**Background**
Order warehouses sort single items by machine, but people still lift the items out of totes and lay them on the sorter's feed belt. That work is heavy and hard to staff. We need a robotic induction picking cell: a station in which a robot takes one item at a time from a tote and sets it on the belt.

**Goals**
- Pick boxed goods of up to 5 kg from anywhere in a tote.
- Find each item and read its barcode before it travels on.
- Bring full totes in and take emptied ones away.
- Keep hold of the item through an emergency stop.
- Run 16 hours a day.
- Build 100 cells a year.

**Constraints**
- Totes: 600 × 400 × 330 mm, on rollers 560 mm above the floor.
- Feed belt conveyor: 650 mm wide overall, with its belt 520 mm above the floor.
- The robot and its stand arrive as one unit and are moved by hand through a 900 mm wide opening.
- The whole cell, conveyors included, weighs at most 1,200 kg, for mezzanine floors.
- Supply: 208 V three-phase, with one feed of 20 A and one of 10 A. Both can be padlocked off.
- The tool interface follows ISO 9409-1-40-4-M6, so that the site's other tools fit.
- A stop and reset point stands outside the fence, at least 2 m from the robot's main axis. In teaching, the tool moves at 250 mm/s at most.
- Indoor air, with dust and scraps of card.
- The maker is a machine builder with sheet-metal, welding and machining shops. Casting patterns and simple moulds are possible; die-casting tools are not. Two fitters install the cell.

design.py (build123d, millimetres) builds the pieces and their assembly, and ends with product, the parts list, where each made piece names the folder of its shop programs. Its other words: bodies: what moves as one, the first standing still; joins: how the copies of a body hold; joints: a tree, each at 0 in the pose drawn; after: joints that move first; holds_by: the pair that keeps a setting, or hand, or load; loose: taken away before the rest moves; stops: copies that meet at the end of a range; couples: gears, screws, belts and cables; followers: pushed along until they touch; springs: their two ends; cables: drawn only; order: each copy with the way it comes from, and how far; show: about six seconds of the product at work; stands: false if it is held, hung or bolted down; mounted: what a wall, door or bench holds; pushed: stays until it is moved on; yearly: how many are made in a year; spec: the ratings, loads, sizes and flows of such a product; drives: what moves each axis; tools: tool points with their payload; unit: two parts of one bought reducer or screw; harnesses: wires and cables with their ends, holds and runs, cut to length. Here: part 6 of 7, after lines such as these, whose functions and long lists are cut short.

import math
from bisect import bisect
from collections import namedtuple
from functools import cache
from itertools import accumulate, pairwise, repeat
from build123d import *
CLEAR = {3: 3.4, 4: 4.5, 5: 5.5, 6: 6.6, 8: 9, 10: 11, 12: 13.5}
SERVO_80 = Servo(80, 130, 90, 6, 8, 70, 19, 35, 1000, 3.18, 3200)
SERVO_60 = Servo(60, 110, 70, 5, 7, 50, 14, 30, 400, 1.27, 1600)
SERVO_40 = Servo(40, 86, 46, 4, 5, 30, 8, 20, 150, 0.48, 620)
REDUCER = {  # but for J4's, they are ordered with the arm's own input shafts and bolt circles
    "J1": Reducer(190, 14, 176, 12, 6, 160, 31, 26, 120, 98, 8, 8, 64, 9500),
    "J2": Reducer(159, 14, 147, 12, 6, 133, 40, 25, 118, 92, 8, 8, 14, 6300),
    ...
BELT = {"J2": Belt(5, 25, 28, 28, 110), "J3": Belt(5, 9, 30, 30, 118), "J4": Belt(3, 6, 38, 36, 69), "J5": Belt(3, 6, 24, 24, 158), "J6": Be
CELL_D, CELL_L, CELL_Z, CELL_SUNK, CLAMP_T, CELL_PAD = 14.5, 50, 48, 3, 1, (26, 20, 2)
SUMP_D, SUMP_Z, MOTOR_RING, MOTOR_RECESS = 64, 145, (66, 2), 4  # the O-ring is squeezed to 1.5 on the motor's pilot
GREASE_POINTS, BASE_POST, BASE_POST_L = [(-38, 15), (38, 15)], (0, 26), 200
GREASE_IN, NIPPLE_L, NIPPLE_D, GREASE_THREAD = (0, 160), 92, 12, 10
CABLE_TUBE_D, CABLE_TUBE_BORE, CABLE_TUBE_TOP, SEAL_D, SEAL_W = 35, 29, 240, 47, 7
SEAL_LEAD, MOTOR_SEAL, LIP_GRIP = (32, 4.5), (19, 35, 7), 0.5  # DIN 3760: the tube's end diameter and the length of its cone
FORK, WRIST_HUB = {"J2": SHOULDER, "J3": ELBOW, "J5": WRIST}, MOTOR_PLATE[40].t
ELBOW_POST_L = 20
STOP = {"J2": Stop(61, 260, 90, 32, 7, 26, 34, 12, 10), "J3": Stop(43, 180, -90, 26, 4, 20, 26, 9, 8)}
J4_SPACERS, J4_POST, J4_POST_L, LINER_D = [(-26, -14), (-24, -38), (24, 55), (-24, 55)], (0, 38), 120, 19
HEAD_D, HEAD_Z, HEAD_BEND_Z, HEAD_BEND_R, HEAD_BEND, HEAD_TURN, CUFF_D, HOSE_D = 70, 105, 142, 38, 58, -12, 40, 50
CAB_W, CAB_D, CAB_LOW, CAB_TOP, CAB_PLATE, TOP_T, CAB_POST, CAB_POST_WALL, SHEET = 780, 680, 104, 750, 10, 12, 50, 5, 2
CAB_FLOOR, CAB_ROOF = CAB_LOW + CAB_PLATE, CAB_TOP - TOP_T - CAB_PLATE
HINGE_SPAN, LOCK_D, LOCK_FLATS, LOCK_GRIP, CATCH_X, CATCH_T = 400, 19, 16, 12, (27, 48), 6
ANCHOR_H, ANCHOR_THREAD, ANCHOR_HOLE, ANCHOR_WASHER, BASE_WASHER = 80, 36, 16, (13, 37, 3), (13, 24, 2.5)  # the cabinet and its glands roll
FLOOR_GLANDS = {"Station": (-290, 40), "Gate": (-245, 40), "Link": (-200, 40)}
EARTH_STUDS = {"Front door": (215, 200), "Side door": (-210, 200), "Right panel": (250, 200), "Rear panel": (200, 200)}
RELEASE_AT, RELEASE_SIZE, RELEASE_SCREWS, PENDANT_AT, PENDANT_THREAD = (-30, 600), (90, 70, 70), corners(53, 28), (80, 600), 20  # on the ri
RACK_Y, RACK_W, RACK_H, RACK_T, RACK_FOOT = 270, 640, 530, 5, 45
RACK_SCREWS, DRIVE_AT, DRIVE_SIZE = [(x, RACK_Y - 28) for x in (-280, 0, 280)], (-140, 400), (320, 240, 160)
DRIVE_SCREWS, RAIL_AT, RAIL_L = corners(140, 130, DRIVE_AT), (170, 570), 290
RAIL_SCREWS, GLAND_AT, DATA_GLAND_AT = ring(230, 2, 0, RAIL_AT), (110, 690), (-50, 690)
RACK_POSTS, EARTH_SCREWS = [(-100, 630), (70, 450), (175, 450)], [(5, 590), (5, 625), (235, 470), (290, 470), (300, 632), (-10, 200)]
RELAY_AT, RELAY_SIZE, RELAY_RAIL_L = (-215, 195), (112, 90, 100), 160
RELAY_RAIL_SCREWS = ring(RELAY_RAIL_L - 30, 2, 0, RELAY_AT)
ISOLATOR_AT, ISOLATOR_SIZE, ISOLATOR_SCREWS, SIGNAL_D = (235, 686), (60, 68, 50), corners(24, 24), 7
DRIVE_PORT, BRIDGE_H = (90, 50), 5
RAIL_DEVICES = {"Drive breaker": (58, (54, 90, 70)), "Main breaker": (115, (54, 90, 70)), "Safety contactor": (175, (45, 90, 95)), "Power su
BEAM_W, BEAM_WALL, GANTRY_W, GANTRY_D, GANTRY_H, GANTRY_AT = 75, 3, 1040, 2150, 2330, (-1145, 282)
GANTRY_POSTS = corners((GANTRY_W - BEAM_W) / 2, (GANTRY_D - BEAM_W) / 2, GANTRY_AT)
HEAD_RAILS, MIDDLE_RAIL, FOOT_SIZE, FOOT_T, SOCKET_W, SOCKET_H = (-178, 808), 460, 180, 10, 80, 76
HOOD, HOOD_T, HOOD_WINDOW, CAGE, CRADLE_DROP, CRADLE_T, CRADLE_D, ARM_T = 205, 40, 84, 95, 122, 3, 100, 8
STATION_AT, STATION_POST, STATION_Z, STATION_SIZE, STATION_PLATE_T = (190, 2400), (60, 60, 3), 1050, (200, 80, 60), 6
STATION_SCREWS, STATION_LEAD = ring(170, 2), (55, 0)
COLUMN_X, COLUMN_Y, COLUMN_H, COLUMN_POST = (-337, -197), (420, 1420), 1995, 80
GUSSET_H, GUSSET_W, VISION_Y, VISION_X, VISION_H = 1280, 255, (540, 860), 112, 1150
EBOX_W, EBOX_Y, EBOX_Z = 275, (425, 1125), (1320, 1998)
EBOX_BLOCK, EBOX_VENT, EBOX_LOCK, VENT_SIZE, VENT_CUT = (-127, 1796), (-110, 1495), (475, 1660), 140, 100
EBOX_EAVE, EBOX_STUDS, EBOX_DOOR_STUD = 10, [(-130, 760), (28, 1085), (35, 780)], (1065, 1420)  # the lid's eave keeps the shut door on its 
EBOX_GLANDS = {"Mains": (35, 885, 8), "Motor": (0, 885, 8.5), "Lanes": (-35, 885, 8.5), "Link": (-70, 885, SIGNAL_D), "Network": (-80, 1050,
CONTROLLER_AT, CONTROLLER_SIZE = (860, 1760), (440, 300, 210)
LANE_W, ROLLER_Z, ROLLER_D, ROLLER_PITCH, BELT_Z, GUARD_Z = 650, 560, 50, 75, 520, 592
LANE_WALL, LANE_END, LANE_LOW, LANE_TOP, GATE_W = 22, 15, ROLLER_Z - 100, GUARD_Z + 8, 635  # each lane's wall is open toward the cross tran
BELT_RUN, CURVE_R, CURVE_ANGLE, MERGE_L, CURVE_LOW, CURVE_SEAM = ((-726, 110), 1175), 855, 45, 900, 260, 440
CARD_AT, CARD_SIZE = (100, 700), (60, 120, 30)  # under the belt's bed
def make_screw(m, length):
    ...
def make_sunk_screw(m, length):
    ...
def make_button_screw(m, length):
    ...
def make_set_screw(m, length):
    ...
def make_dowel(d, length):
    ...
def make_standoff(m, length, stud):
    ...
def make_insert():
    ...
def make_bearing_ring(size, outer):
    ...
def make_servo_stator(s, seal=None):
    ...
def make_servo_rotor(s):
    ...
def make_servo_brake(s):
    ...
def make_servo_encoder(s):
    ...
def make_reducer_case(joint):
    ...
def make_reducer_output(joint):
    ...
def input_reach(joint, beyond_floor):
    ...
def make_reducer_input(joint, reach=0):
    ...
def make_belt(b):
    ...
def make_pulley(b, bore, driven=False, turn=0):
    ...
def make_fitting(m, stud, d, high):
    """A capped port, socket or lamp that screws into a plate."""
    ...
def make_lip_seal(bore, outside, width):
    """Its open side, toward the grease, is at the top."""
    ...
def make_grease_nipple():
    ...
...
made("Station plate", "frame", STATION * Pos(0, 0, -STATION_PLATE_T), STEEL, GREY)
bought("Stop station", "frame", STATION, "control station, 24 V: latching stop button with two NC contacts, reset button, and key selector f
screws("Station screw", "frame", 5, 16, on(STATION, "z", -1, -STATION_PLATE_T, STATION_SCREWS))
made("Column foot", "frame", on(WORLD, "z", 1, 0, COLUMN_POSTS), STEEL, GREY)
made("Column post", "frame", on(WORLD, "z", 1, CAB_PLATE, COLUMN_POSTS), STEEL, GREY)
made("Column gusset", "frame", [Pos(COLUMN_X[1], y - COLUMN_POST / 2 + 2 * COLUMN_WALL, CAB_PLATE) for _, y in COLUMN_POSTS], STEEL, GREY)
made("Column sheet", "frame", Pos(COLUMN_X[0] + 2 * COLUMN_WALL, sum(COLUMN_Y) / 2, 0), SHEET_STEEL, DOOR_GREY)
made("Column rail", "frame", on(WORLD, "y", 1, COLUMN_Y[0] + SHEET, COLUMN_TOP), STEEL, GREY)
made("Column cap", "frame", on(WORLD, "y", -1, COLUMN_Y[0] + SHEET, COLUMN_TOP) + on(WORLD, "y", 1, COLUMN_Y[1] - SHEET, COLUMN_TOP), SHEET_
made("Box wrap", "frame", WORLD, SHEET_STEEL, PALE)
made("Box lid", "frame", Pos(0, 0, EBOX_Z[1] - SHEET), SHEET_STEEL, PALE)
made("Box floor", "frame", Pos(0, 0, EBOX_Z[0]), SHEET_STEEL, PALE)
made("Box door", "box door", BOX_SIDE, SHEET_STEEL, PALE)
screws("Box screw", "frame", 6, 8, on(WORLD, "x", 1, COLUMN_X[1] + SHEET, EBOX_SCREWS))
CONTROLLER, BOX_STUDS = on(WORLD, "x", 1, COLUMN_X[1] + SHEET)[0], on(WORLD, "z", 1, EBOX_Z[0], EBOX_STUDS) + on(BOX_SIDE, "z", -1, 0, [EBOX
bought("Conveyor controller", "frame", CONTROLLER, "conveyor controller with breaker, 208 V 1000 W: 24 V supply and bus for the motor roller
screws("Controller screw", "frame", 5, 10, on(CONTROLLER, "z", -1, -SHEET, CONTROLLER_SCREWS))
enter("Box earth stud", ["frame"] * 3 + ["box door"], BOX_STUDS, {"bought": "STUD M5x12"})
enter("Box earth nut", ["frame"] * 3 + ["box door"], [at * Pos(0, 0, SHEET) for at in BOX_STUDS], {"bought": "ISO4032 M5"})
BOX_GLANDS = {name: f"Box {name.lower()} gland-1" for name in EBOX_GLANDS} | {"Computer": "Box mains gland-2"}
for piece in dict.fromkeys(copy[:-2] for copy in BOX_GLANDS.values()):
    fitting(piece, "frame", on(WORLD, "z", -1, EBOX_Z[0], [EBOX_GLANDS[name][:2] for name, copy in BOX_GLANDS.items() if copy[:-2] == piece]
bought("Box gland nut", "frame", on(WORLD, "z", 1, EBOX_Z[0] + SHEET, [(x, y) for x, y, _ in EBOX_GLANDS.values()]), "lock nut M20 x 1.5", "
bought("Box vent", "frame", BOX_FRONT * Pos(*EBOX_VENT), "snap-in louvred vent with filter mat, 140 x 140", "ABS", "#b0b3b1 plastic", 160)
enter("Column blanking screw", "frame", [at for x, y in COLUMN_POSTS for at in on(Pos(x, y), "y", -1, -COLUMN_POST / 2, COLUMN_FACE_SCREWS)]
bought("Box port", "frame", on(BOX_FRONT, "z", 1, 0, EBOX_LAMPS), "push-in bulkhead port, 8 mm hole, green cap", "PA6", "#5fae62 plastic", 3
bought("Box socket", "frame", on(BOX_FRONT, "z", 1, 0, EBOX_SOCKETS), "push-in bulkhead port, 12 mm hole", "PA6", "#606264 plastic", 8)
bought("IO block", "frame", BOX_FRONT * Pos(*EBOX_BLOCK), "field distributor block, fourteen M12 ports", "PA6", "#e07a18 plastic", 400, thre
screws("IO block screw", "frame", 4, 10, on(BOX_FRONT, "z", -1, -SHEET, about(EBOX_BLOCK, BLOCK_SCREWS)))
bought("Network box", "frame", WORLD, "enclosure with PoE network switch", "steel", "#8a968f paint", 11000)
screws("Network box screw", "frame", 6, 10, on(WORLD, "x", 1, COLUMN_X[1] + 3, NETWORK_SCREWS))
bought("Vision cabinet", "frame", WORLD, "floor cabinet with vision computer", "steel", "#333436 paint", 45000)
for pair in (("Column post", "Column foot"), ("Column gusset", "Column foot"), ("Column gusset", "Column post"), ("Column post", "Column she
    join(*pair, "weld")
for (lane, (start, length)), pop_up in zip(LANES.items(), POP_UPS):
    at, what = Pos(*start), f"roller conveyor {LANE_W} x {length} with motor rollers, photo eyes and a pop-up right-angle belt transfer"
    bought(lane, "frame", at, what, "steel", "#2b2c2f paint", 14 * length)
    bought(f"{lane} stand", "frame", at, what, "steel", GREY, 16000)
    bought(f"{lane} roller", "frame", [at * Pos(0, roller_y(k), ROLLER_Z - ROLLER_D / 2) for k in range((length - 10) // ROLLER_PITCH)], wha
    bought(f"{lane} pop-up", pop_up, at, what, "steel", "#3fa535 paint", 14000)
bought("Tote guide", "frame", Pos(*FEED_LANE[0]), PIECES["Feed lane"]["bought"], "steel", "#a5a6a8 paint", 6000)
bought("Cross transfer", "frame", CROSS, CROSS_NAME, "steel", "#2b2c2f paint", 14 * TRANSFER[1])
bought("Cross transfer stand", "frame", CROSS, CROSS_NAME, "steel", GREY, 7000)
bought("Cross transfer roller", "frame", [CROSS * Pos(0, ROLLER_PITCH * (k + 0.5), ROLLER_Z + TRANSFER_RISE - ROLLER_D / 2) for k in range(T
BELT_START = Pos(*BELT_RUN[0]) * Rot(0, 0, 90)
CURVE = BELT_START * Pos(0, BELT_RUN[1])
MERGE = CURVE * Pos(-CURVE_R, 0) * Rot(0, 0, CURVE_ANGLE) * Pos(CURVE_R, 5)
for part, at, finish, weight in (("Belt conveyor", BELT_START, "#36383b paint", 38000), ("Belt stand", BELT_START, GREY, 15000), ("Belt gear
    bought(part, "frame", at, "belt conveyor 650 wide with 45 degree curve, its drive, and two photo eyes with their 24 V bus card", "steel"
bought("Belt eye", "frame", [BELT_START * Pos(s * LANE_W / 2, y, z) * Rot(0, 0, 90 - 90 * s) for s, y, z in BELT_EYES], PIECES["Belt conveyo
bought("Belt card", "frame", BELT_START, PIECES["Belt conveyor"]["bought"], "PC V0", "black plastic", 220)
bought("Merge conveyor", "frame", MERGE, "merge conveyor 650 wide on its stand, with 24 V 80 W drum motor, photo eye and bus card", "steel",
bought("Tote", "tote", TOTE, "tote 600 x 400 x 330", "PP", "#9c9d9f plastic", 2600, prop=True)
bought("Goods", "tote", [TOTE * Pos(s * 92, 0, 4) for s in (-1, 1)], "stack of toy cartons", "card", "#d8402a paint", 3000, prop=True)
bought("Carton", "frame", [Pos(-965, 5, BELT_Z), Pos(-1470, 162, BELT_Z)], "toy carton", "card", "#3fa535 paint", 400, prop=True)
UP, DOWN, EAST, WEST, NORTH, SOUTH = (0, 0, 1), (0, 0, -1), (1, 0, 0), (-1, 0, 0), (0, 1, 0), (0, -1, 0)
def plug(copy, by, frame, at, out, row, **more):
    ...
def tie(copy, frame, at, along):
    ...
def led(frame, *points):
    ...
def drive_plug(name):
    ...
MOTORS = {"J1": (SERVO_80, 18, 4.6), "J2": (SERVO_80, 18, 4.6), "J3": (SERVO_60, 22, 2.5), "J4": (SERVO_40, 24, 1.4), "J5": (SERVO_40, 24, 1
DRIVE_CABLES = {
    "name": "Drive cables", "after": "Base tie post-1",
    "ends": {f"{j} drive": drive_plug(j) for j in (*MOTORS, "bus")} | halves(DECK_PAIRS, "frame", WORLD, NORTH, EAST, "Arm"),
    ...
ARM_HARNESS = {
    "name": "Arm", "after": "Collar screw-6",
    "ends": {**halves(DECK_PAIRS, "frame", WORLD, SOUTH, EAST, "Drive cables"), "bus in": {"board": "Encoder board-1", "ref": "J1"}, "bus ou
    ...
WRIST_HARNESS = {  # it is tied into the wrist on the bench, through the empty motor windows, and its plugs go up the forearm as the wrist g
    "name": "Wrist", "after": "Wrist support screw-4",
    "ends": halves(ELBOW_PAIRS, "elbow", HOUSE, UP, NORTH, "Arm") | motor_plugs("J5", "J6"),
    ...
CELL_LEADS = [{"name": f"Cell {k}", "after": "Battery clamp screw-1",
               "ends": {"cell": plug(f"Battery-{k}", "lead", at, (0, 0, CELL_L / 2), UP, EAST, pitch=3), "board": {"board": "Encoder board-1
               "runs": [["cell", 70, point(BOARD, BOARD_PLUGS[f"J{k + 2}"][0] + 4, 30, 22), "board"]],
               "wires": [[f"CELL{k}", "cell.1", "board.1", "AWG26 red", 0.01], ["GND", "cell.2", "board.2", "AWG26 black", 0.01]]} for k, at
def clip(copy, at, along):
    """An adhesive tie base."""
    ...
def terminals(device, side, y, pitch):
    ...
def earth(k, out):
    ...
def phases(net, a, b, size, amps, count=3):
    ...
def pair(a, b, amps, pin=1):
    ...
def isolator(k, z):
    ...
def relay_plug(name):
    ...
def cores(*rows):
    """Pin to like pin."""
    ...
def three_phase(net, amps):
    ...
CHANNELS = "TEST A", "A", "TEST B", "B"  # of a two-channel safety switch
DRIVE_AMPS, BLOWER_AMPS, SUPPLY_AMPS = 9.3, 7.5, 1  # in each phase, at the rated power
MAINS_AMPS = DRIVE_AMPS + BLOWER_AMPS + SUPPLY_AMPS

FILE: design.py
CABINET_HARNESSES = [{"after": "Rear panel screw-1", **harness} for harness in (
    {"name": "Mains",
     "ends": {"supply": {"by": "open", "at": [400, 900, 6], "out": SOUTH}, "strip": {"by": "strip", "at": [GLAND_AT[0], 295, GLAND_AT[1]], "along": SOUTH},
              "isolator": isolator(1, 18), "earth": earth(2, UP)},
     "holds": {"gland": {"by": "Mains gland-1", "at": [GLAND_AT[0], PANEL_Y + 10, GLAND_AT[1]], "along": SOUTH}},
     "runs": [["supply", 1080, [330, 660, 60], [200, 470, 250], [120, 430, 580], "gland", 52, "strip"], ["strip", 200, [135, 245, 702], [205, 238, 706], "isolator"], ["strip", 165, [60, 250, 690], "earth"]],
     "cables": [{"kind": "4x4 cable", "d": 11.4, "from": "supply", "to": "strip", "cores": three_phase("L", MAINS_AMPS)}],
     "wires": phases("L", "strip", "isolator", "4 mm2", MAINS_AMPS) + [["PE", "strip.4", "earth.1", "4 mm2 green-yellow"]]},
    {"name": "Switched mains", "ends": {"isolator": isolator(1, -12), "breaker": terminals("Main breaker", 1, 215, 18)},
     "runs": [["isolator", 220, [215, 225, 680], [140, 205, 680], "breaker"]], "wires": phases("S", "isolator", "breaker", "4 mm2", MAINS_AMPS)},
    {"name": "Distribution",
     "ends": {"breaker": terminals("Main breaker", -1, 225, 18), "contactor": terminals("Safety contactor", -1, 240, 12), "supply unit": terminals("Power supply", -1, 225, 10),
              "starter": terminals("Blower breaker", -1, 215, 14), "earth": earth(3, DOWN)},
     "holds": {"post": tie("Cabinet tie post-3", WORLD, (175, 225, 436), EAST)},
     "runs": [["breaker", 118, "post"], ["post", 128, [205, 243, 458], "contactor"], ["post", 98, "supply unit"], ["post", 185, [250, 205, 445], "starter"], ["post", 115, [222, 245, 420], "earth"]],
     "wires": phases("F", "breaker", "contactor", "4 mm2", DRIVE_AMPS + BLOWER_AMPS) + phases("F", "contactor", "starter", "4 mm2", BLOWER_AMPS) + phases("F", "breaker", "supply unit", "4 mm2", SUPPLY_AMPS, 2) + [["PE", "earth.1", "supply unit.3", "4 mm2 green-yellow"]]},
    {"name": "Branches", "ends": {"contactor": terminals("Safety contactor", 1, 250, 12), "drive": terminals("Drive breaker", 1, 240, 18)},
     "runs": [["contactor", 180, [150, 250, 662], [85, 243, 662], "drive"]], "wires": phases("T", "contactor", "drive", "4 mm2", DRIVE_AMPS)},
    {"name": "Drive feed",
     "ends": {"breaker": terminals("Drive breaker", -1, 235, 18), "drive": drive_plug("mains"), "earth": earth(1, WEST)},
     "holds": {"post": tie("Cabinet tie post-2", WORLD, (62, 180, 450), UP)},
     "runs": [["breaker", 185, [58, 232, 440], [60, 206, 408], "post", 275, [52, 178, 560], [18, 192, 605], "drive"], ["drive", 135, [-40, 235, 595], "earth"]],
     "wires": phases("D", "breaker", "drive", "AWG16", DRIVE_AMPS) + [["PE", "earth.1", "drive.4", "AWG16 green-yellow"]]},
    {"name": "Blower feed",
     "ends": {"starter": terminals("Blower breaker", 1, 215, 14), "earth": earth(4, DOWN), "blower": plug("Blower-1", "ferrule", BLOWER, (-45, 0, 290), UP, EAST, pitch=12)},
     "holds": {"side": clip("Blower breaker-1", (RAIL_DEVICES["Blower breaker"][0] + 27, 215, 560), DOWN), "post": tie("Cabinet tie post-3", WORLD, (175, 180, 459), WEST)},
     "runs": [["starter", 150, [305, 215, 655], "side", 220, [290, 185, 480], "post"], ["earth", 195, [285, 235, 425], [240, 190, 445], "post"], {"via": ["post", 265, [125, 150, 475], [108, 60, 505], "blower"], "cover": "sleeve"}],
     "wires": phases("M", "starter", "blower", "AWG16", BLOWER_AMPS) + [["PE", "earth.1", "blower.4", "AWG16 green-yellow"]]},
    {"name": "0 V earth", "ends": {"supply unit": terminals("Power supply", 1, 245, 7), "earth": earth(5, UP)},
     "runs": [["supply unit", 95, [265, 255, 655], "earth"]], "wires": [["GND>PE", "supply unit.1", "earth.1", "AWG16 green-yellow"]]},
    {"name": "Control",
     "ends": {"supply unit": terminals("Power supply", 1, 180, 7), "coil": terminals("Safety contactor", -1, 185, 9), "drive": drive_plug("control"), "relay": relay_plug("Control"),
              "starter": plug("Blower breaker-1", "ferrule", PLACES["Blower breaker"][0], (0, 33, RAIL_DEVICES["Blower breaker"][1][2]), UP, EAST, pitch=9),
              "valve": plug("Release valve-1", "lead", VALVE, (0, 100, SOLENOID_Z), NORTH, EAST, pitch=4), "sensor": plug("Vacuum sensor-1", "lead", PLACES["Vacuum sensor"][0], (0, 0, 45), UP, EAST, pitch=2),
              "panel": plug("Touch panel-1", "spring", SCREEN, (0, 10, 20), DOWN, EAST, pitch=5),
              "stop": plug("Stop button-1", "solder", PLACES["Stop button"][0], (0, 0, -28), DOWN, EAST, pitch=3, after="Stop button-1"),
              **{f"fan {k}": plug(f"Filter fan-{k}", "lead", at, (-60, 40, -45), WEST, NORTH, pitch=3) for k, at in enumerate(PLACES["Filter fan"], 1)}},
     "holds": {"rear": clip("Deck plate-1", (170, 70, CAB_ROOF - 7), SOUTH), "split": tie(None, WORLD, (170, 30, CAB_ROOF - 9), SOUTH), "front": clip("Deck plate-1", (70, -190, CAB_ROOF - 6), SOUTH), "left": clip("Deck plate-1", (-230, -20, CAB_ROOF - 6), NORTH),
               "down": clip("Drive unit-1", (-235, RACK_Y - DRIVE_SIZE[2] - 5, 420), DOWN),
               "low": clip("Side door-1", point(LEFT, -220, 340, -SHEET - 3), DOWN), **{name: tie(f"Tie bridge-{k}", at, (0, 0, BRIDGE_H + 4), EAST) for k, (name, at) in enumerate(BRIDGES.items(), 1)}},
     "runs": [{"via": ["supply unit", 180, "rear"], "cover": "ties"}, ["coil", 335, [175, 140, 500], [172, 130, 660], "rear"], ["starter", 245, [270, 135, 630], [190, 120, 700], "rear"],
              {"via": ["drive", 330, [20, 125, 600], [140, 135, 690], "rear", 42, "split", 270, [160, -60, 715], [80, -140, 715], "front", 140, "front hinge", 345, [225, -285, 640], "front door"], "cover": "sleeve"},
              {"via": ["front door", 185, [100, -290, 575], "panel"], "cover": "ties"}, {"via": ["front door", 255, [115, -300, 590], [75, -285, 670], "stop"], "cover": "ties"},
              ["front", 310, [100, -230, 660], [155, -232, 560], "valve"], ["front", 350, [110, -222, 670], [200, -228, 560], "sensor"],
              {"via": ["split", 545, [120, -40, 710], [0, -135, 706], [-170, -95, 706], "left", 380, [-235, 60, 690], [-238, 95, 560], "down", 235, [-238, 104, 280], "relay"], "cover": "ties"},
              ["left", 230, "side hinge", 230, [-335, 232, 670], "side door", 180, [-350, 205, 520], [-325, 205, 570], "fan 1"], ["side door", 223, "low", 105, "fan 2"]],
     "wires": pair("supply unit", "drive", 4) + pair("supply unit", "panel", 0.5, 3) + pair("supply unit", "fan 1", 0.35, 5) + pair("supply unit", "fan 2", 0.35, 3) + pair("supply unit", "relay", 0.6, 5)
     + [[net, a, b, f"AWG22 flex {colour}", amps] for net, a, b, colour, amps in (  # outputs of the relay and the drive unit, which limit their current
         ("TEST A", "relay.3", "stop.1", "red", 0.02), ("STOP A", "stop.2", "relay.4", "red", 0.02), ("TEST B", "relay.5", "stop.3", "orange", 0.02), ("STOP B", "stop.4", "relay.6", "orange", 0.02),
         ("COIL", "relay.7", "coil.1", "red", 0.3), ("FEEDBACK OUT", "relay.8", "coil.3", "grey", 0.02), ("FEEDBACK", "coil.4", "relay.9", "grey", 0.02),
         ("SAFE A", "relay.10", "drive.3", "brown", 0.05), ("SAFE B", "relay.11", "drive.4", "black", 0.05), ("BLOWER", "drive.5", "starter.1", "pink", 0.2),
         ("VALVE", "drive.6", "valve.1", "violet", 0.5), ("GND", "valve.2", "drive.7", "white", 0.5), ("GND", "starter.2", "coil.2", "white", 0.2), ("GND", "coil.2", "supply unit.2", "white", 0.5),
         ("SENSOR +", "drive.8", "sensor.1", "brown", 0.02), ("VACUUM", "sensor.2", "drive.9", "black", 0.02), ("GND", "sensor.3", "drive.10", "blue", 0.02))],
     "cables": [{"kind": "2x0.14 twisted-pair cable", "d": 3, "from": "drive", "to": "panel", "cores": [["A", "11", "3", "green", 0.02], ["B", "12", "4", "yellow", 0.02]]}]},
    {"name": "Service", "after": "Right panel screw-1",
     "ends": {"drive": drive_plug("service"), "relay": relay_plug("Service"), "release": plug("Brake release-1", "spring", RELEASE, (0, 0, -RELEASE_SIZE[2]), DOWN, EAST, pitch=5),
              "pendant": plug("Pendant socket-1", "lead", PENDANT, (0, 0, -14), DOWN, EAST, pitch=1.7)},
     "holds": {"down": clip("Drive unit-1", (-190, RACK_Y - DRIVE_SIZE[2] - 5, 400), UP), "split": tie(None, WORLD, (-185, 112, 620), UP),
               **{hold: clip("Deck plate-1", (x, 165, CAB_ROOF - 6), EAST) for hold, x in (("left", -110), ("middle", 60), ("right", 230))}, "side": tie(None, WORLD, (280, 60, 690), (0, -1, -1))},
     "runs": [{"via": ["relay", 210, [-190, 104, 280], "down", 224, "split", 170, [-170, 135, 700], "left", 172, "middle", 172, "right", 150, [280, 130, 715], "side"], "cover": "sleeve"},
              {"via": ["drive", 100, "split"], "cover": "ties"}, {"via": ["side", 160, [275, 0, 620], "release"], "cover": "ties"}, {"via": ["side", 170, [300, 55, 615], "pendant"], "cover": "ties"}],
     "wires": [[net, a, b, f"AWG22 flex {colour}", amps] for net, a, b, colour, amps in (
         ("+24V", "drive.1", "release.1", "blue", 0.4), ("GND", "drive.2", "release.2", "white", 0.4), *((f"RELEASE {j}", f"release.{k}", f"drive.{k}", "yellow", 0.4) for k, j in enumerate(MOTORS, 3)),
         ("+24V", "drive.9", "pendant.9", "blue", 0.5), ("GND", "drive.10", "pendant.10", "white", 0.5), ("SLOW A", "relay.9", "drive.13", "brown", 0.05), ("SLOW B", "relay.10", "drive.14", "black", 0.05),
         *((f"{switch} {line}", f"relay.{k}", f"pendant.{k}", colour, 0.02) for switch, colour, start in (("PENDANT STOP", "red", 1), ("ENABLE", "orange", 5)) for k, line in enumerate(CHANNELS, start)))],
     "cables": [{"kind": "2x0.14 twisted-pair cable", "d": 3, "from": "drive", "to": "pendant", "cores": [["PENDANT A", "11", "11", "green", 0.02], ["PENDANT B", "12", "12", "yellow", 0.02]]}]},
    *({"name": f"{sheet} earth",
       "ends": {"floor": earth(len(EARTH_SCREWS) + k, out), "sheet": {"on": f"Earth stud-{k}", "by": "ring M5", "at": point(at, 0, 0, SHEET), "out": lug, "row": way(at, *UP)}},
       "runs": [["floor", length, *lead, "sheet"]], "wires": [["PE", "floor.1", "sheet.1", "4 mm2 flex green-yellow"]]} for k, (sheet, at, (out, lug, length, lead)) in enumerate(zip(EARTH_STUDS, STUDS, (
          (WEST, UP, 290, [[180, -270, 170], [195, -300, 255]]), (SOUTH, UP, 250, [[-325, 150, 170], [-350, 185, 245]]), (SOUTH, SOUTH, 185, [[355, 160, 165]]), (WEST, WEST, 180, [[-250, 315, 160]]))), 1)),
    {"name": "Frame earth", "ends": {"plate": earth(len(EARTH_SCREWS), WEST), "floor": earth(len(PLACES["Earth screw"]), WEST)},
     "runs": [["plate", 200, [-110, 235, 165], "floor"]], "wires": [["PE", "plate.1", "floor.1", "4 mm2 flex green-yellow"]]},
    {"name": "Pick data",
     "ends": {"computer": plug("Vision cabinet-1", "RJ45", WORLD, (DATA_GLAND_AT[0], VISION_Y[0], DATA_GLAND_AT[1]), SOUTH, EAST, after="Vision cabinet-1"),
              "drive": plug("Drive unit-1", "RJ45", DRIVE, (DRIVE_PORT[0], DRIVE_SIZE[1] / 2, DRIVE_PORT[1]), NORTH, EAST, fitted_in_place=True)},
     "holds": {"gland": {"by": "Data gland-1", "at": [DATA_GLAND_AT[0], PANEL_Y + 10, DATA_GLAND_AT[1]], "along": SOUTH}},
     "runs": [["computer", 180, "gland", 255, [-50, 240, 670], "drive"]],
     "cables": [{"kind": "grey screened Cat6 cable", "d": 6.5, "from": "computer", "to": "drive", "amps": 0.1}]},
)]


def behind(post, z, off=4):
    x, y = GANTRY_POSTS[post - 1]
    return clip(f"Gantry post-{post}", (x, y + BEAM_W / 2 + off, z), UP)


def under(rail, x, y, along, off=4):
    return clip(rail, (x, y, GANTRY_H - BEAM_W - off), along)


EYES = {**{f"scanner {k}": plug(f"Scanner-{k}", "lead", at, (0, 4 - CAGE, -10), SOUTH, EAST) for k, at in enumerate(HOODS, 1)},
        **{f"depth {k}": plug(f"Depth camera-{k}", "lead", at, (60, -75, -35), NORTH, EAST) for k, at in enumerate(HEADS, 1)},
        **{f"processor {k}": plug(f"Image processor-{k}", "lead", at, (26, -172, SHELF_Z + 66), UP, EAST) for k, at in enumerate(HEADS, 1)},
        **{f"sensor {k}": plug(f"Side sensor-{k}", "lead", at, (80, 32, 10), NORTH, EAST) for k, at in enumerate(PLACES["Side sensor"], 1)}}
(RIGHT_X, FAR_Y), (_, NEAR_Y) = GANTRY_POSTS[::2]
PAST_COLUMN = [-170, 1436, 1270]
VISION_HARNESS = {
    "name": "Vision", "after": "Side sensor-1",
    "ends": EYES | {f"port {k}": plug("Network box-1", "RJ45", WORLD, (*at, NETWORK_Z), DOWN, NORTH, keyed="label") for k, at in enumerate(NETWORK_PORTS)},
    "holds": {"column": clip("Column post-2", (-230, COLUMN_Y[1] + 9, 1150), UP), "column foot": clip("Column post-2", (-267, COLUMN_Y[1] + 9, 200), UP),
              "1 foot": behind(1, 220, 9), "1 low": behind(1, 650, 9), "1 top": behind(1, 2080, 9), "2 top": behind(2, 2100, 6), "2 high": behind(2, 1600, 6), "2 middle": behind(2, 1250, 5), "2 low": behind(2, 1020, 3),
              "3 top": behind(3, 2120, 3), "3 low": behind(3, 1100, 3), "4 top": behind(4, 2120, 3), "4 low": behind(4, 1100, 3),
              "far rail": under("End rail-1", -1145, FAR_Y, EAST, 6), "near rail": under("End rail-2", -1145, NEAR_Y, EAST, 3), "corner": under("Side rail-1", RIGHT_X, -560, NORTH, 5),
              "near end": under("End rail-2", -830, NEAR_Y, EAST, 3),
              **{f"side {k}": under("Side rail-1", RIGHT_X, y + 130, NORTH, 7) for k, y in enumerate(HEAD_RAILS, 1)}, **{f"head {k}": under(f"Head rail-{k}", -800, y, EAST, 5) for k, y in enumerate(HEAD_RAILS, 1)}},
    "runs": [*([f"port {k}", round(math.dist((*at, NETWORK_Z), PAST_COLUMN)) + 130, PAST_COLUMN, "column"] for k, at in enumerate(NETWORK_PORTS)),
             {"via": ["column", 953, "column foot", 610, [-345, 1445, 75], [-465, 1425, 45], "1 foot", 431, "1 low", 1431, "1 top", 575, [-722, 1345, 2190], [-715, 1240, 2235], "side 2", 987, "side 1", 513, "corner"], "cover": "grey spiral"},
             ["corner", 235, "4 top", 1021, "4 low", 250, [-700, -700, 1020], [-735, -725, 965], "scanner 4"], ["1 low", 335, [-720, 1375, 830], "scanner 1"],
             ["corner", 295, "near end", 316, "near rail", 555, [-1300, -745, 2240], [-1540, -705, 2225], "3 top", 1021, "3 low", 195, "scanner 3"],
             ["1 top", 578, [-760, 1365, 2222], [-940, 1330, 2236], "far rail", 570, [-1300, 1330, 2238], [-1540, 1368, 2220], "2 top", 501, "2 high", 353, "2 middle", 234, "2 low", 280, [-1570, 1375, 900], "scanner 2"],
             ["2 high", 200, "sensor 1"], ["2 middle", 200, "sensor 2"],
             *(run for k, head in enumerate(HEADS, 1) for run in ([f"side {k}", 215, f"head {k}", 240, point(head, 90, 15, -62), f"depth {k}"], [f"head {k}", 455, *led(head, (128, 5, -62), (128, -55, 0), (120, -160, 90)), f"processor {k}"]))],
    "cables": [{"kind": "grey Cat6 cable", "d": 4, "from": f"port {k}", "to": eye, "amps": 0.4} for k, eye in enumerate(EYES)],
}
COMPUTER_CABLES = [
    *({"name": name, "after": "Vision cabinet-1",
       "ends": {"computer": plug("Vision cabinet-1", by, WORLD, (x, VISION_Y[1], 1080), NORTH, EAST), "switch": plug("Network box-1", by, WORLD, (x, 1200, NETWORK_Z), DOWN, EAST)},
       "runs": [["computer", length, [x, 1110, 1170], "switch"]], "cables": [{"from": "computer", "to": "switch", **cable}]} for name, by, x, length, cable in (
          ("Uplink", "RJ45", -150, 560, {"kind": "grey Cat6 cable", "d": 5, "amps": 0.1}),
          ("Switch supply", "M12 power 4", -110, 510, {"kind": "2x0.75 cable", "d": 6, "cores": [["+48V", "1", "1", "brown", 2.5], ["0V", "3", "3", "blue", 2.5]]}))),
]


def out_of_cabinet(name):
    """The holds of a cable that leaves through the cabinet's floor and goes round the foot of the column."""
    k, off = list(FLOOR_GLANDS).index(name), SIGNAL_D / 2 + 1
    return {"floor": {"by": f"Floor gland-{k + 1}", "at": [*FLOOR_GLANDS[name], CAB_FLOOR + 8], "along": DOWN},
            "under": clip("Floor plate-1", (14 * k - 255, 280, CAB_LOW - off), NORTH), "post": clip("Column post-1", (COLUMN_X[0] - off, COLUMN_Y[0] + 50, 130 - 14 * k), NORTH)}


def out_of_box(name):
    """The holds of a cable that leaves the electrical box and goes down the back of the vision cabinet."""
    x, y, d = EBOX_GLANDS[name]
    return {"box": {"by": BOX_GLANDS[name], "at": [x, y, EBOX_Z[0] - 8], "along": DOWN}, **{hold: clip("Vision cabinet-1", (x, VISION_Y[1] + d / 2 + 1, z), DOWN) for hold, z in (("high", 950), ("low", 350))}}


def down_the_back(inside):
    return ["controller", inside, "box", 375, "high", 602, "low"]


def on_the_back(z):
    return clip("Vision cabinet-1", (-160, VISION_Y[1] + 5.5, z), WEST)


def controller_plug(name, by):
    x, y, _ = EBOX_GLANDS[name]
    return plug("Conveyor controller-1", by, WORLD, (x - 45, y, CONTROLLER_AT[1] - CONTROLLER_SIZE[1] / 2), DOWN, NORTH, fitted_in_place=True)


def box_earth(k, out):
    return {"on": f"Box earth stud-{k}", "by": "ring M5", "at": point(BOX_STUDS[k - 1], 0, 0, SHEET), "out": out, "row": way(BOX_STUDS[k - 1], *UP)}


def lane_plug(lane, x, y):
    return plug(f"{lane}-1", "M12 power 4", WORLD, (x, y, LANE_LOW), DOWN, EAST, keyed="label")


def two_channels(net, *more):
    colours = "white", "brown", "green", "yellow", "grey", "pink", "blue", "red", "black"
    return {"kind": "10x0.25 cable" if more else "7x0.5 cable", "d": SIGNAL_D, "cores": cores(*((f"{net} {name}", colour, 0.02) for name, colour in zip((*CHANNELS, *more), colours)))}


def lane_cable(amps):
    return {"kind": "4x1.5 screened cable", "d": 8.5, "cores": cores(("LANE +24V", "brown", amps), ("LANE BUS +", "white", 0.1), ("LANE 0V", "blue", amps), ("LANE BUS -", "black", 0.1))}


def eye_cable(k):
    return {"kind": "3x0.25 sensor cable", "d": 4, "cores": [["LANE +24V", "1", "1", "brown", 0.05], ["LANE 0V", "3", "3", "blue", 0.05], [f"BELT EYE {k}", "4", "2", "black", 0.02]]}


def card_plug(by, x, y, out):
    return plug("Belt card-1", by, BELT_START * Pos(*CARD_AT), (x, y, BELT_LOW - CARD_SIZE[2] / 2), out, UP, keyed="label")


def under_belt(x, y, along, off=3):
    return clip("Belt conveyor-1", (x, y, BELT_LOW - off), along)


FLOOR_RUN = (COLUMN_X[0] - 20, COLUMN_Y[1] + 15, CAB_PLATE + 8), (STATION_AT[0] + 20, STATION_AT[1] - 80, FOOT_T + 8)  # of the station's cable, from foot to foot
UNDER_CURVE = CURVE * Pos(-CURVE_R, 0) * Rot(0, 0, CURVE_ANGLE / 2) * Pos(CURVE_R + CARD_AT[0], 0, CURVE_LOW - 5.5)
FIELD_CABLES = [{"after": "Station screw-2", **harness} for harness in (
    {"name": "Station", "ends": {"relay": relay_plug("Station"), "station": plug("Stop station-1", "lead", STATION, (*STATION_LEAD, 0), DOWN, EAST)},
     "holds": out_of_cabinet("Station") | {"sheet": clip("Column sheet-1", (COLUMN_X[0] + 3.5, 920, 230), NORTH)}
     | {hold: clip(copy, at, (Vector(FLOOR_RUN[1]) - FLOOR_RUN[0]).normalized()) for hold, copy, at in zip(("column foot", "foot"), ("Column foot-2", "Station foot-1"), FLOOR_RUN)}
     | {hold: clip("Station post-1", point(STATION, STATION_POST[0] / 2 + 4.5, 0, z - STATION_Z), UP) for hold, z in (("low", 180), ("middle", 515), ("high", 850))},
     "runs": [["relay", 180, [-280, 85, 185], "floor", 310, [-285, 90, 50], "under", 265, "post", 470, "sheet", 590, [-365, 1300, 45], "column foot"],
              {"via": ["column foot", math.ceil(math.dist(*FLOOR_RUN)), "foot"], "cover": "conduit 10"}, ["foot", 215, "low"], ["low", 337, "middle", 337, "high", 210, "station"]],
     "cables": [{"from": "relay", "to": "station", **two_channels("STATION", "RESET OUT", "RESET", "MODE OUT", "AUTOMATIC", "TEACH")}]},
    {"name": "Gate", "ends": {"relay": relay_plug("Gate"), "site": {"by": "open", "at": [-440, 800, 4], "out": SOUTH}}, "holds": out_of_cabinet("Gate"),
     "runs": [["relay", 175, [-240, 85, 185], "floor", 305, [-244, 90, 50], "under", 270, "post", 385, "site"]],
     "cables": [{"from": "relay", "to": "site", **two_channels("GATE")}]},
    {"name": "Link", "ends": {"relay": relay_plug("Link"), "controller": controller_plug("Link", "pluggable 3.81 5")}, "holds": out_of_cabinet("Link") | out_of_box("Link") | {"back": on_the_back(150)},
     "runs": [[*down_the_back(305), 250, "back", 540, [-300, 820, 110], [-350, 680, 100], "post", 275, "under", 305, [-204, 90, 50], "floor", 170, [-198, 85, 185], "relay"]],
     "cables": [{"kind": "7x0.5 cable", "d": SIGNAL_D, "from": "relay", "to": "controller", "cores": cores(("RUN A", "white", 0.05), ("RUN B", "brown", 0.05), ("GND", "green", 0.1))}]},
    {"name": "Box mains",
     "ends": {"supply": {"by": "open", "at": [280, 1060, 4], "out": WEST}, "strip": {"by": "strip", "at": [*EBOX_GLANDS["Mains"][:2], EBOX_Z[0] + 40], "along": UP},
              "isolator": isolator(2, 18), "earth": box_earth(3, SOUTH)}, "holds": out_of_box("Mains"),
     "runs": [["strip", 48, "box", 375, "high", 602, "low", 530, [70, 930, 110], "supply"], ["strip", 265, [15, 915, 1440], "isolator"], ["strip", 335, [35, 850, 1430], [35, 740, 1400], [35, 720, 1345], "earth"]],
     "cables": [{"kind": "4x1.5 cable", "d": 8, "from": "supply", "to": "strip", "cores": three_phase("BOX L", 7)}],
     "wires": phases("BOX L", "strip", "isolator", "1.5 mm2", 7) + [["PE", "strip.4", "earth.1", "1.5 mm2 green-yellow"]]},
    {"name": "Box switched mains", "ends": {"isolator": isolator(2, -12), "controller": controller_plug("Mains", "pluggable 5.08 3")},
     "runs": [{"via": ["isolator", 340, [-25, 980, 1405], [-15, 895, 1480], "controller"], "cover": "ties"}], "wires": phases("BOX S", "isolator", "controller", "1.5 mm2", 7)},
    {"name": "Computer mains", "ends": {"controller": controller_plug("Computer", "ferrule") | {"pitch": 6}, "computer": plug("Vision cabinet-1", "C13", WORLD, (78, VISION_Y[1], 1060), NORTH, EAST)},
     "holds": {"box": out_of_box("Computer")["box"]}, "runs": [["controller", 310, "box", 325, [62, 990, 1130], "computer"]],
     "cables": [{"kind": "3x1.5 cable", "d": 8, "from": "controller", "to": "computer", "cores": cores(("L1", "brown", 4), ("PE", "green-yellow", 0), ("L2", "blue", 4))}]},
    {"name": "Belt motor", "ends": {"controller": controller_plug("Motor", "M17 4"), "motor": plug("Belt gearmotor-1", "M17 4", BELT_START, (-LANE_W / 2 - 105, 1110, 650), DOWN, EAST)},
     "holds": out_of_box("Motor") | {"back": on_the_back(120), "leg": clip("Feed lane stand-1", (-746, 670.5, 200), WEST)}
     | {hold: clip("Belt stand-1", (x, BELT_RUN[0][1], BELT_LOW - 155.5), WEST) for hold, x in (("near", -1200), ("far", -1710))},
     "runs": [[*down_the_back(260), 320, "back", 650, "leg", 855, [-980, 580, 200], [-1030, 280, 220], "near", 512, "far", 775, [-1830, 40, 255], [-1850, -200, 290], [-1836, -320, 450], "motor"]],
     "cables": [{"kind": "4x1.5 screened cable", "d": 8.5, "from": "controller", "to": "motor", "cores": three_phase("BELT ", 2.4)}]},
    {"name": "Lanes", "ends": {"controller": controller_plug("Lanes", "M12 power 4") | {"keyed": "label"}, "lane": lane_plug("Feed lane", -850, 1130)}, "holds": out_of_box("Lanes") | {"back": on_the_back(135)},
     "runs": [[*down_the_back(265), 285, "back", 935, [-480, 950, 130], [-780, 1100, 220], "lane"]],
     "cables": [{"from": "controller", "to": "lane", **lane_cable(11.5)}]},
    *({"name": f"{b[0]} jumper", "ends": {"from": lane_plug(*a, 1045), "to": lane_plug(*b, 1045)}, "runs": [["from", 295, [(a[1] + b[1]) / 2, 1045, 320], "to"]], "cables": [{"from": "from", "to": "to", **lane_cable(8)}]}
      for a, b in ((("Feed lane", -1230), ("Cross transfer", -1410)), (("Cross transfer", -1652), ("Return lane", -1830)))),
    {"name": "Belt jumper", "ends": {"lane": lane_plug("Return lane", -1800, 510), "card": card_plug("M12 power 4", CARD_SIZE[0] / 2, 35, EAST)},
     "runs": [["lane", 540, [-1730, 500, 310], [-1540, 420, 345], "card"]], "cables": [{"from": "lane", "to": "card", **lane_cable(3.5)}]},
    {"name": "Belt eye 1",
     "ends": {"card": card_plug("M12 4", CARD_SIZE[0] / 2, -35, EAST), "eye": plug("Belt eye-1", "lead", PLACES["Belt eye"][0], (3, 0, -380), DOWN, EAST)},
     "runs": [["card", 205, [-1405, 395, 375], "eye"]], "cables": [{"from": "card", "to": "eye", **eye_cable(1)}]},
    {"name": "Belt eye 2",
     "ends": {"card": card_plug("M12 4", 0, -CARD_SIZE[1] / 2, SOUTH), "eye": plug("Belt eye-2", "lead", PLACES["Belt eye"][1], (3, 0, -380), DOWN, EAST)},
     "holds": {"middle": under_belt(-1150, 20, (1, -1, 0)), "end": under_belt(-1010, -80, (2, -1, 0))},
     "runs": [["card", 280, "middle", 175, "end", 410, [-820, -140, 390], [-775, -205, 395], "eye"]], "cables": [{"from": "card", "to": "eye", **eye_cable(2)}]},
    {"name": "Merge jumper", "ends": {"card": card_plug("M12 power 4", 0, CARD_SIZE[1] / 2, NORTH), "merge": plug("Merge conveyor-1", "M12 power 4", MERGE, (CARD_AT[0], 160, BELT_LOW), DOWN, EAST, keyed="label")},
     "holds": {"stand": clip("Belt stand-1", (-1771, 210, BELT_LOW - 155.5), WEST), "curve": clip("Belt curve-1", point(UNDER_CURVE, 0, 0, 0), way(UNDER_CURVE, *NORTH))},
     "runs": [["card", 295, "stand", 565, "curve", 645, point(MERGE, CARD_AT[0], 60, 235), "merge"]], "cables": [{"from": "card", "to": "merge", **lane_cable(3.4)}]},
    {"name": "Conveyor data", "ends": {"controller": controller_plug("Network", "RJ45"), "switch": plug("Network box-1", "RJ45", WORLD, (-60, 1200, NETWORK_Z), DOWN, EAST)}, "holds": {"box": out_of_box("Network")["box"]},
     "runs": [["controller", 290, "box", 430, [-70, 1125, 1220], "switch"]], "cables": [{"kind": "grey screened Cat6 cable", "d": 6.5, "from": "controller", "to": "switch", "amps": 0.1}]},
    {"name": "Field inputs", "ends": {"block": plug("IO block-1", "lead", PLACES["IO block"][0], (0, 0, 0), DOWN, EAST),
                                      "controller": plug("Conveyor controller-1", "M12 4", WORLD, (EBOX_BLOCK[0], CONTROLLER_AT[0] - CONTROLLER_SIZE[0] / 2, EBOX_BLOCK[1] - 60), SOUTH, EAST)},
     "runs": [["block", 195, "controller"]], "cables": [{"kind": "4x0.5 screened cable", "d": 6, "from": "controller", "to": "block", "cores": cores(("IO +24V", "brown", 1), ("IO BUS +", "white", 0.1), ("IO 0V", "blue", 1), ("IO BUS -", "black", 0.1))}]},
    {"name": "Box earth", "ends": {"controller": plug("Conveyor controller-1", "ferrule", WORLD, (EBOX_STUDS[0][0], EBOX_STUDS[0][1] - 60, CONTROLLER_AT[1] - CONTROLLER_SIZE[1] / 2), DOWN, EAST), "box": box_earth(1, SOUTH)},
     "runs": [["controller", 330, "box"]], "wires": [["PE", "controller.1", "box.1", "4 mm2 flex green-yellow"]]},
    {"name": "Box door earth", "ends": {"box": box_earth(2, SOUTH), "door": box_earth(4, UP)},
     "runs": [["box", 300, [30, 1035, 1375], [50, 1050, 1480], "door"]], "wires": [["PE", "box.1", "door.1", "4 mm2 flex green-yellow"]]},
)]
HARNESSES = [DRIVE_CABLES, ARM_HARNESS, WRIST_HARNESS, *CELL_LEADS, *CABINET_HARNESSES, VISION_HARNESS, *COMPUTER_CABLES, *FIELD_CABLES]


def placed(name, piece):
    return [at * piece for at in PLACES[name]]


if __name__ == "__main__":
    assembly = Compound(children=[
        PLACES["Floor plate"][0] * make_floor_plate(),  # Floor plate-1
        *placed("Cabinet post", make_cabinet_post()),  # Cabinet post
        PLACES["Front frame"][0] * make_front_frame(),  # Front frame-1
        PLACES["Side frame"][0] * make_side_frame(),  # Side frame-1
        PLACES["Deck plate"][0] * make_deck_plate(),  # Deck plate-1
        PLACES["Top plate"][0] * make_top_plate(),  # Top plate-1
        *placed("Top screw", make_screw(10, 20)),  # Top screw
        PLACES["Mounting disc"][0] * make_mounting_disc(),  # Mounting disc-1
        *placed("Disc screw", make_sunk_screw(6, 20)),  # Disc screw
        *placed("Lifting cap", make_lifting_cap()),  # Lifting cap
        *placed("Caster", make_caster()),  # Caster
        *placed("Floor anchor", make_floor_anchor()),  # Floor anchor
        *placed("Anchor spacer", make_plain_ring(CLEAR[12], 30, CAB_LOW - ANCHOR_H)),  # Anchor spacer
        *placed("Anchor washer", make_plain_ring(*ANCHOR_WASHER)),  # Anchor washer
        *placed("Anchor bolt", make_screw(12, 60)),  # Anchor bolt
        PLACES["Front door"][0] * make_front_door(),  # Front door-1
        PLACES["Side door"][0] * make_side_door(),  # Side door-1
        *placed("Hinge pin", make_weld_on_hinge_lower_half()),  # Hinge pin
        *placed("Hinge ring", make_weld_on_hinge_ring()),  # Hinge ring
        *placed("Hinge socket", make_weld_on_hinge_upper_half()),  # Hinge socket
        *placed("Lock barrel", make_lock_barrel()),  # Lock barrel
        *placed("Lock plug", make_lock_plug()),  # Lock plug
        *placed("Lock nut", make_nut(LOCK_D, 22, 3)),  # Lock nut
        *placed("Lock catch", make_lock_catch()),  # Lock catch
        *placed("Tie bridge", make_tie_bridge()),  # Tie bridge
        *placed("Flush pull", make_flush_pull()),  # Flush pull
        *placed("Filter fan", make_filter_fan()),  # Filter fan
        PLACES["Door rail"][0] * make_door_rail(),  # Door rail-1
        PLACES["Door bumper"][0] * make_door_bumper(),  # Door bumper-1
        PLACES["Screen housing"][0] * make_screen_housing(),  # Screen housing-1
        *placed("Screen insert", make_insert()),  # Screen insert
        PLACES["Touch panel"][0] * make_touch_panel(),  # Touch panel-1
        *placed("Screen post", make_standoff(4, 45, 8)),  # Screen post
        *placed("Touch panel screw", make_screw(4, 10)),  # Touch panel screw
        PLACES["Stop button"][0] * make_stop_button(),  # Stop button-1
        PLACES["Button nut"][0] * make_nut(16, 19, 4),  # Button nut-1
        *placed("Door screw", make_screw(4, 10)),  # Door screw
        PLACES["Right panel"][0] * make_right_panel(),  # Right panel-1
        PLACES["Rear panel"][0] * make_rear_panel(),  # Rear panel-1
        *placed("Right panel screw", make_screw(5, 8)),  # Right panel screw
        *placed("Rear panel screw", make_screw(5, 8)),  # Rear panel screw
        PLACES["Mains gland"][0] * make_gland(11.4),  # Mains gland-1
        PLACES["Data gland"][0] * make_gland(6.5),  # Data gland-1
        *placed("Gland nut", make_nut(20, 24, 5)),  # Gland nut
        *placed("Floor gland", make_gland(SIGNAL_D, stud=16)),  # Floor gland
        *placed("Floor gland nut", make_nut(20, 24, 5)),  # Floor gland nut
        *placed("Isolator", make_isolator()),  # Isolator
        *placed("Isolator handle", make_isolator_handle()),  # Isolator handle
        *placed("Isolator screw", make_screw(4, 16)),  # Isolator screw
        PLACES["Hose stub"][0] * make_hose_stub(),  # Hose stub-1
        PLACES["Release valve"][0] * make_release_valve(),  # Release valve-1
        PLACES["Vacuum sensor"][0] * make_fitting(10, 9, 19, 45),  # Vacuum sensor-1
        PLACES["Check valve"][0] * make_check_valve(),  # Check valve-1
        PLACES["Inlet filter"][0] * make_inlet_filter(),  # Inlet filter-1
        PLACES["Brake release"][0] * make_brake_release(),  # Brake release-1
        *placed("Brake release screw", make_screw(4, 10)),  # Brake release screw
        PLACES["Pendant socket"][0] * make_pendant_socket(),  # Pendant socket-1
        *placed("Blower buffer", make_blower_buffer()),  # Blower buffer
        PLACES["Blower"][0] * make_blower(),  # Blower-1
        *placed("Blower screw", make_screw(8, 12)),  # Blower screw
        PLACES["Blower hose"][0] * make_blower_hose(),  # Blower hose-1
        PLACES["Exhaust elbow"][0] * make_exhaust_elbow(),  # Exhaust elbow-1
        PLACES["Mounting plate"][0] * make_mounting_plate(),  # Mounting plate-1
        *placed("Mounting plate screw", make_screw(6, 12)),  # Mounting plate screw
        PLACES["Drive unit"][0] * make_drive_unit(),  # Drive unit-1
        *placed("Drive screw", make_screw(5, 8)),  # Drive screw
        PLACES["DIN rail"][0] * make_din_rail(RAIL_L, RAIL_SCREWS),  # DIN rail-1
        PLACES["Relay rail"][0] * make_din_rail(RELAY_RAIL_L, RELAY_RAIL_SCREWS),  # Relay rail-1
        *placed("Rail screw", make_screw(5, 6)),  # Rail screw
        *placed("Earth screw", make_screw(5, 8)),  # Earth screw
        *placed("Earth stud", make_dowel(5, 12)),  # Earth stud
        *placed("Earth nut", make_nut(5, 8, 4.7)),  # Earth nut
        *placed("Cabinet tie post", make_standoff(5, 100, 6)),  # Cabinet tie post
        PLACES["Main breaker"][0] * make_rail_device(*RAIL_DEVICES["Main breaker"][1]),  # Main breaker-1
        PLACES["Drive breaker"][0] * make_rail_device(*RAIL_DEVICES["Drive breaker"][1]),  # Drive breaker-1
        PLACES["Blower breaker"][0] * make_rail_device(*RAIL_DEVICES["Blower breaker"][1]),  # Blower breaker-1

        PLACES["Safety contactor"][0] * make_rail_device(*RAIL_DEVICES["Safety contactor"][1]),  # Safety contactor-1
        PLACES["Power supply"][0] * make_rail_device(*RAIL_DEVICES["Power supply"][1]),  # Power supply-1
        PLACES["Safety relay"][0] * make_safety_relay(),  # Safety relay-1
        PLACES["Base"][0] * make_base(),  # Base-1
        *placed("Base washer", make_plain_ring(*BASE_WASHER)),  # Base washer
        *placed("Base bolt", make_screw(12, 55)),  # Base bolt
        *placed("Base dowel", make_dowel(8, 20)),  # Base dowel
        *placed("Base blanking screw", make_screw(6, 8)),  # Base blanking screw
        PLACES["Base plug"][0] * make_fitting(10, 8, 19, 6),  # Base plug-1
        PLACES["Connector plate"][0] * make_connector_plate(),  # Connector plate-1
        *placed("Connector plate screw", make_screw(4, 12)),  # Connector plate screw
        *placed("Base port", make_fitting(12, 6.5, 21, 12)),  # Base port
        *placed("Base vent", make_fitting(6, 8, 9, 6)),  # Base vent
        PLACES["Base cable port"][0] * make_fitting(20, 9, 38, 14),  # Base cable port-1
        *placed("Board post", make_standoff(3, 10, 5)),  # Board post
        PLACES["Encoder board"][0] * make_encoder_board(),  # Encoder board-1
        *placed("Board screw", make_screw(3, 6)),  # Board screw
        *placed("Battery", make_battery()),  # Battery
        PLACES["Battery clamp"][0] * make_battery_clamp(),  # Battery clamp-1
        PLACES["Battery pad"][0] * make_block(CELL_PAD),  # Battery pad-1
        *placed("Battery clamp screw", make_screw(3, 6)),  # Battery clamp screw
        PLACES["J1 reducer case"][0] * make_reducer_case("J1"),  # J1 reducer case-1
        PLACES["J1 reducer output"][0] * make_reducer_output("J1"),  # J1 reducer output-1
        PLACES["J1 reducer input"][0] * make_reducer_input("J1"),  # J1 reducer input-1
        *placed("J1 case screw", make_screw(6, 25)),  # J1 case screw
        *placed("J1 output screw", make_screw(8, 60)),  # J1 output screw
        PLACES["J1 motor"][0] * make_servo_stator(SERVO_80, MOTOR_SEAL),  # J1 motor-1
        PLACES["J1 motor seal"][0] * make_lip_seal(*MOTOR_SEAL),  # J1 motor seal-1
        PLACES["J1 rotor"][0] * make_servo_rotor(SERVO_80),  # J1 rotor-1
        PLACES["J1 brake"][0] * make_servo_brake(SERVO_80),  # J1 brake-1
        PLACES["J1 encoder"][0] * make_servo_encoder(SERVO_80),  # J1 encoder-1
        *placed("J1 motor screw", make_screw(6, 16)),  # J1 motor screw
        PLACES["J1 motor O-ring"][0] * make_o_ring(*MOTOR_RING),  # J1 motor O-ring-1
        PLACES["Pinion"][0] * make_pinion(),  # Pinion-1
        PLACES["Centre gear"][0] * make_centre_gear(),  # Centre gear-1
        *placed("Centre gear screw", make_screw(4, 20)),  # Centre gear screw
        PLACES["Gear case"][0] * make_gear_case(),  # Gear case-1
        *placed("Gear case screw", make_screw(5, 50)),  # Gear case screw
        *placed("Gear case dowel", make_dowel(5, 14)),  # Gear case dowel
        *placed("Grease plug", make_fitting(6, 8, 9, 6)),  # Grease plug
        PLACES["Grease nipple"][0] * make_grease_nipple(),  # Grease nipple-1
        PLACES["Base tie post"][0] * make_standoff(5, BASE_POST_L, 6),  # Base tie post-1
        PLACES["Cable tube"][0] * make_cable_tube(),  # Cable tube-1
        PLACES["J1 stop ring"][0] * make_j1_stop_ring(),  # J1 stop ring-1
        PLACES["Turret"][0] * make_turret(),  # Turret-1
        PLACES["J1 seal"][0] * make_lip_seal(CABLE_TUBE_D, SEAL_D, SEAL_W),  # J1 seal-1
        PLACES["Grease outlet plug"][0] * make_set_screw(GREASE_THREAD, 8),  # Grease outlet plug-1
        PLACES["Shoulder support"][0] * make_shoulder_support(),  # Shoulder support-1
        *placed("Shoulder support screw", make_screw(8, 30)),  # Shoulder support screw
        *placed("Shoulder dowel", make_dowel(8, 20)),  # Shoulder dowel
        PLACES["J2 bearing inner ring"][0] * make_bearing_ring(FORK["J2"].bearing, outer=False),  # J2 bearing inner ring-1
        PLACES["J2 bearing outer ring"][0] * make_bearing_ring(FORK["J2"].bearing, outer=True),  # J2 bearing outer ring-1
        PLACES["Shoulder cable cover"][0] * make_shoulder_cable_cover(),  # Shoulder cable cover-1
        *placed("Shoulder cable cover screw", make_screw(4, 16)),  # Shoulder cable cover screw
        PLACES["Shoulder belt cover"][0] * make_shoulder_belt_cover(),  # Shoulder belt cover-1
        *placed("Shoulder belt cover screw", make_screw(4, 16)),  # Shoulder belt cover screw
        PLACES["J2 stop pin"][0] * make_j2_stop_pin(),  # J2 stop pin-1
        PLACES["J2 stop screw"][0] * make_screw(10, 25),  # J2 stop screw-1
        PLACES["J2 stop buffer"][0] * make_stop_buffer(STOP["J2"]),  # J2 stop buffer-1
        PLACES["J2 liner"][0] * make_j2_liner(),  # J2 liner-1
        *placed("Shoulder tie post", make_standoff(5, 30, 6)),  # Shoulder tie post
        PLACES["J2 reducer case"][0] * make_reducer_case("J2"),  # J2 reducer case-1
        PLACES["J2 reducer output"][0] * make_reducer_output("J2"),  # J2 reducer output-1
        PLACES["J2 reducer input"][0] * make_reducer_input("J2", input_reach("J2", 41)),  # J2 reducer input-1
        *placed("J2 case screw", make_screw(6, 25)),  # J2 case screw
        *placed("J2 output screw", make_screw(8, 25)),  # J2 output screw
        PLACES["J2 motor"][0] * make_servo_stator(SERVO_80),  # J2 motor-1
        PLACES["J2 rotor"][0] * make_servo_rotor(SERVO_80),  # J2 rotor-1
        PLACES["J2 brake"][0] * make_servo_brake(SERVO_80),  # J2 brake-1
        PLACES["J2 encoder"][0] * make_servo_encoder(SERVO_80),  # J2 encoder-1
        *placed("J2 motor screw", make_screw(6, 14)),  # J2 motor screw
        *placed("J2 plate screw", make_screw(5, 16)),  # J2 plate screw
        PLACES["J2 belt"][0] * make_belt(BELT["J2"]),  # J2 belt-1
        PLACES["J2 motor pulley"][0] * make_pulley(BELT["J2"], SERVO_80.shaft),  # J2 motor pulley-1
        PLACES["J2 motor pulley set screw"][0] * make_set_screw(4, 5),  # J2 motor pulley set screw-1
        PLACES["J2 driven pulley"][0] * make_pulley(BELT["J2"], REDUCER["J2"].shaft, driven=True),  # J2 driven pulley-1
        PLACES["J2 driven pulley set screw"][0] * make_set_screw(4, 5),  # J2 driven pulley set screw-1
        PLACES["J2 motor plate"][0] * make_j2_motor_plate(),  # J2 motor plate-1
        PLACES["Upper arm"][0] * make_upper_arm(),  # Upper arm-1
        PLACES["Elbow support"][0] * make_elbow_support(),  # Elbow support-1
        *placed("Elbow support screw", make_screw(6, 20)),  # Elbow support screw
        *placed("Elbow dowel", make_dowel(6, 14)),  # Elbow dowel
        PLACES["J3 bearing inner ring"][0] * make_bearing_ring(FORK["J3"].bearing, outer=False),  # J3 bearing inner ring-1
        PLACES["J3 bearing outer ring"][0] * make_bearing_ring(FORK["J3"].bearing, outer=True),  # J3 bearing outer ring-1
        PLACES["Elbow cable cover"][0] * make_elbow_cable_cover(),  # Elbow cable cover-1
        *placed("Elbow cable cover screw", make_screw(4, 12)),  # Elbow cable cover screw
        PLACES["Elbow belt cover"][0] * make_elbow_belt_cover(),  # Elbow belt cover-1
        *placed("Elbow belt cover screw", make_screw(4, 12)),  # Elbow belt cover screw
        PLACES["J3 stop pin"][0] * make_j3_stop_pin(),  # J3 stop pin-1
        PLACES["J3 stop screw"][0] * make_screw(8, 16),  # J3 stop screw-1
        PLACES["J3 stop buffer"][0] * make_stop_buffer(STOP["J3"]),  # J3 stop buffer-1
        PLACES["J3 liner"][0] * make_j3_liner(),  # J3 liner-1
        *placed("Elbow tie post", make_standoff(5, ELBOW_POST_L, 6)),  # Elbow tie post
        PLACES["J3 reducer case"][0] * make_reducer_case("J3"),  # J3 reducer case-1
        PLACES["J3 reducer output"][0] * make_reducer_output("J3"),  # J3 reducer output-1
        PLACES["J3 reducer input"][0] * make_reducer_input("J3", input_reach("J3", 24)),  # J3 reducer input-1
        *placed("J3 case screw", make_screw(5, 20)),  # J3 case screw
        *placed("J3 output screw", make_screw(6, 16)),  # J3 output screw
        PLACES["J3 motor"][0] * make_servo_stator(SERVO_60),  # J3 motor-1
        PLACES["J3 rotor"][0] * make_servo_rotor(SERVO_60),  # J3 rotor-1
        PLACES["J3 brake"][0] * make_servo_brake(SERVO_60),  # J3 brake-1
        PLACES["J3 encoder"][0] * make_servo_encoder(SERVO_60),  # J3 encoder-1
        *placed("J3 motor screw", make_screw(5, 12)),  # J3 motor screw
        *placed("J3 plate screw", make_screw(4, 12)),  # J3 plate screw
        PLACES["J3 belt"][0] * make_belt(BELT["J3"]),  # J3 belt-1
        PLACES["J3 motor pulley"][0] * make_pulley(BELT["J3"], SERVO_60.shaft),  # J3 motor pulley-1
        PLACES["J3 motor pulley set screw"][0] * make_set_screw(4, 5),  # J3 motor pulley set screw-1
        PLACES["J3 driven pulley"][0] * make_pulley(BELT["J3"], REDUCER["J3"].shaft, driven=True),  # J3 driven pulley-1
        PLACES["J3 driven pulley set screw"][0] * make_set_screw(4, 5),  # J3 driven pulley set screw-1
        PLACES["J3 motor plate"][0] * make_j3_motor_plate(),  # J3 motor plate-1
        *placed("Hose post", make_standoff(8, 35, 8)),  # Hose post
        PLACES["Hose plate"][0] * make_hose_plate(),  # Hose plate-1
        *placed("Hose plate screw", make_sunk_screw(8, 20)),  # Hose plate screw
        PLACES["Hose plate lip"][0] * make_hose_plate_lip(),  # Hose plate lip-1
        *placed("Hose lip screw", make_button_screw(4, 10)),  # Hose lip screw
        *placed("Keeper post", make_standoff(8, 75, 8)),  # Keeper post
        PLACES["Hose keeper"][0] * make_hose_keeper(),  # Hose keeper-1
        *placed("Keeper screw", make_screw(8, 16)),  # Keeper screw
        PLACES["Hose ring"][0] * make_hose_ring(),  # Hose ring-1
        PLACES["Hose protector"][0] * make_plain_ring(HOSE_D, 86, 24, 6),  # Hose protector-1
        PLACES["Elbow housing"][0] * make_elbow_housing(),  # Elbow housing-1
        PLACES["Elbow cap"][0] * make_elbow_cap(),  # Elbow cap-1
        *placed("Elbow cap screw", make_screw(4, 16)),  # Elbow cap screw
        PLACES["J4 nose"][0] * make_j4_nose(),  # J4 nose-1
        *placed("Nose screw", make_screw(5, 30)),  # Nose screw
        *placed("Nose dowel", make_dowel(4, 10)),  # Nose dowel
        PLACES["J4 stop pin"][0] * make_dowel(10.01, 50),  # J4 stop pin-1
        PLACES["J4 reducer case"][0] * make_reducer_case("J4"),  # J4 reducer case-1
        PLACES["J4 reducer output"][0] * make_reducer_output("J4"),  # J4 reducer output-1
        PLACES["J4 reducer input"][0] * make_reducer_input("J4"),  # J4 reducer input-1
        *placed("J4 case screw", make_screw(3, 16)),  # J4 case screw
        *placed("J4 output screw", make_screw(4, 12)),  # J4 output screw
        *placed("J4 spacer", make_standoff(4, 30, 6)),  # J4 spacer
        PLACES["J4 motor plate"][0] * make_j4_motor_plate(),  # J4 motor plate-1
        *placed("J4 plate screw", make_screw(4, 10)),  # J4 plate screw
        PLACES["J4 tie post"][0] * make_standoff(4, J4_POST_L, 4),  # J4 tie post-1
        PLACES["J4 liner"][0] * make_j4_liner(),  # J4 liner-1
        PLACES["J4 motor"][0] * make_servo_stator(SERVO_40),  # J4 motor-1
        PLACES["J4 rotor"][0] * make_servo_rotor(SERVO_40),  # J4 rotor-1
        PLACES["J4 brake"][0] * make_servo_brake(SERVO_40),  # J4 brake-1
        PLACES["J4 encoder"][0] * make_servo_encoder(SERVO_40),  # J4 encoder-1
        *placed("J4 motor screw", make_screw(4, 10)),  # J4 motor screw
        PLACES["J4 belt"][0] * make_belt(BELT["J4"]),  # J4 belt-1
        PLACES["J4 motor pulley"][0] * make_pulley(BELT["J4"], SERVO_40.shaft),  # J4 motor pulley-1
        PLACES["J4 motor pulley set screw"][0] * make_set_screw(4, 5),  # J4 motor pulley set screw-1
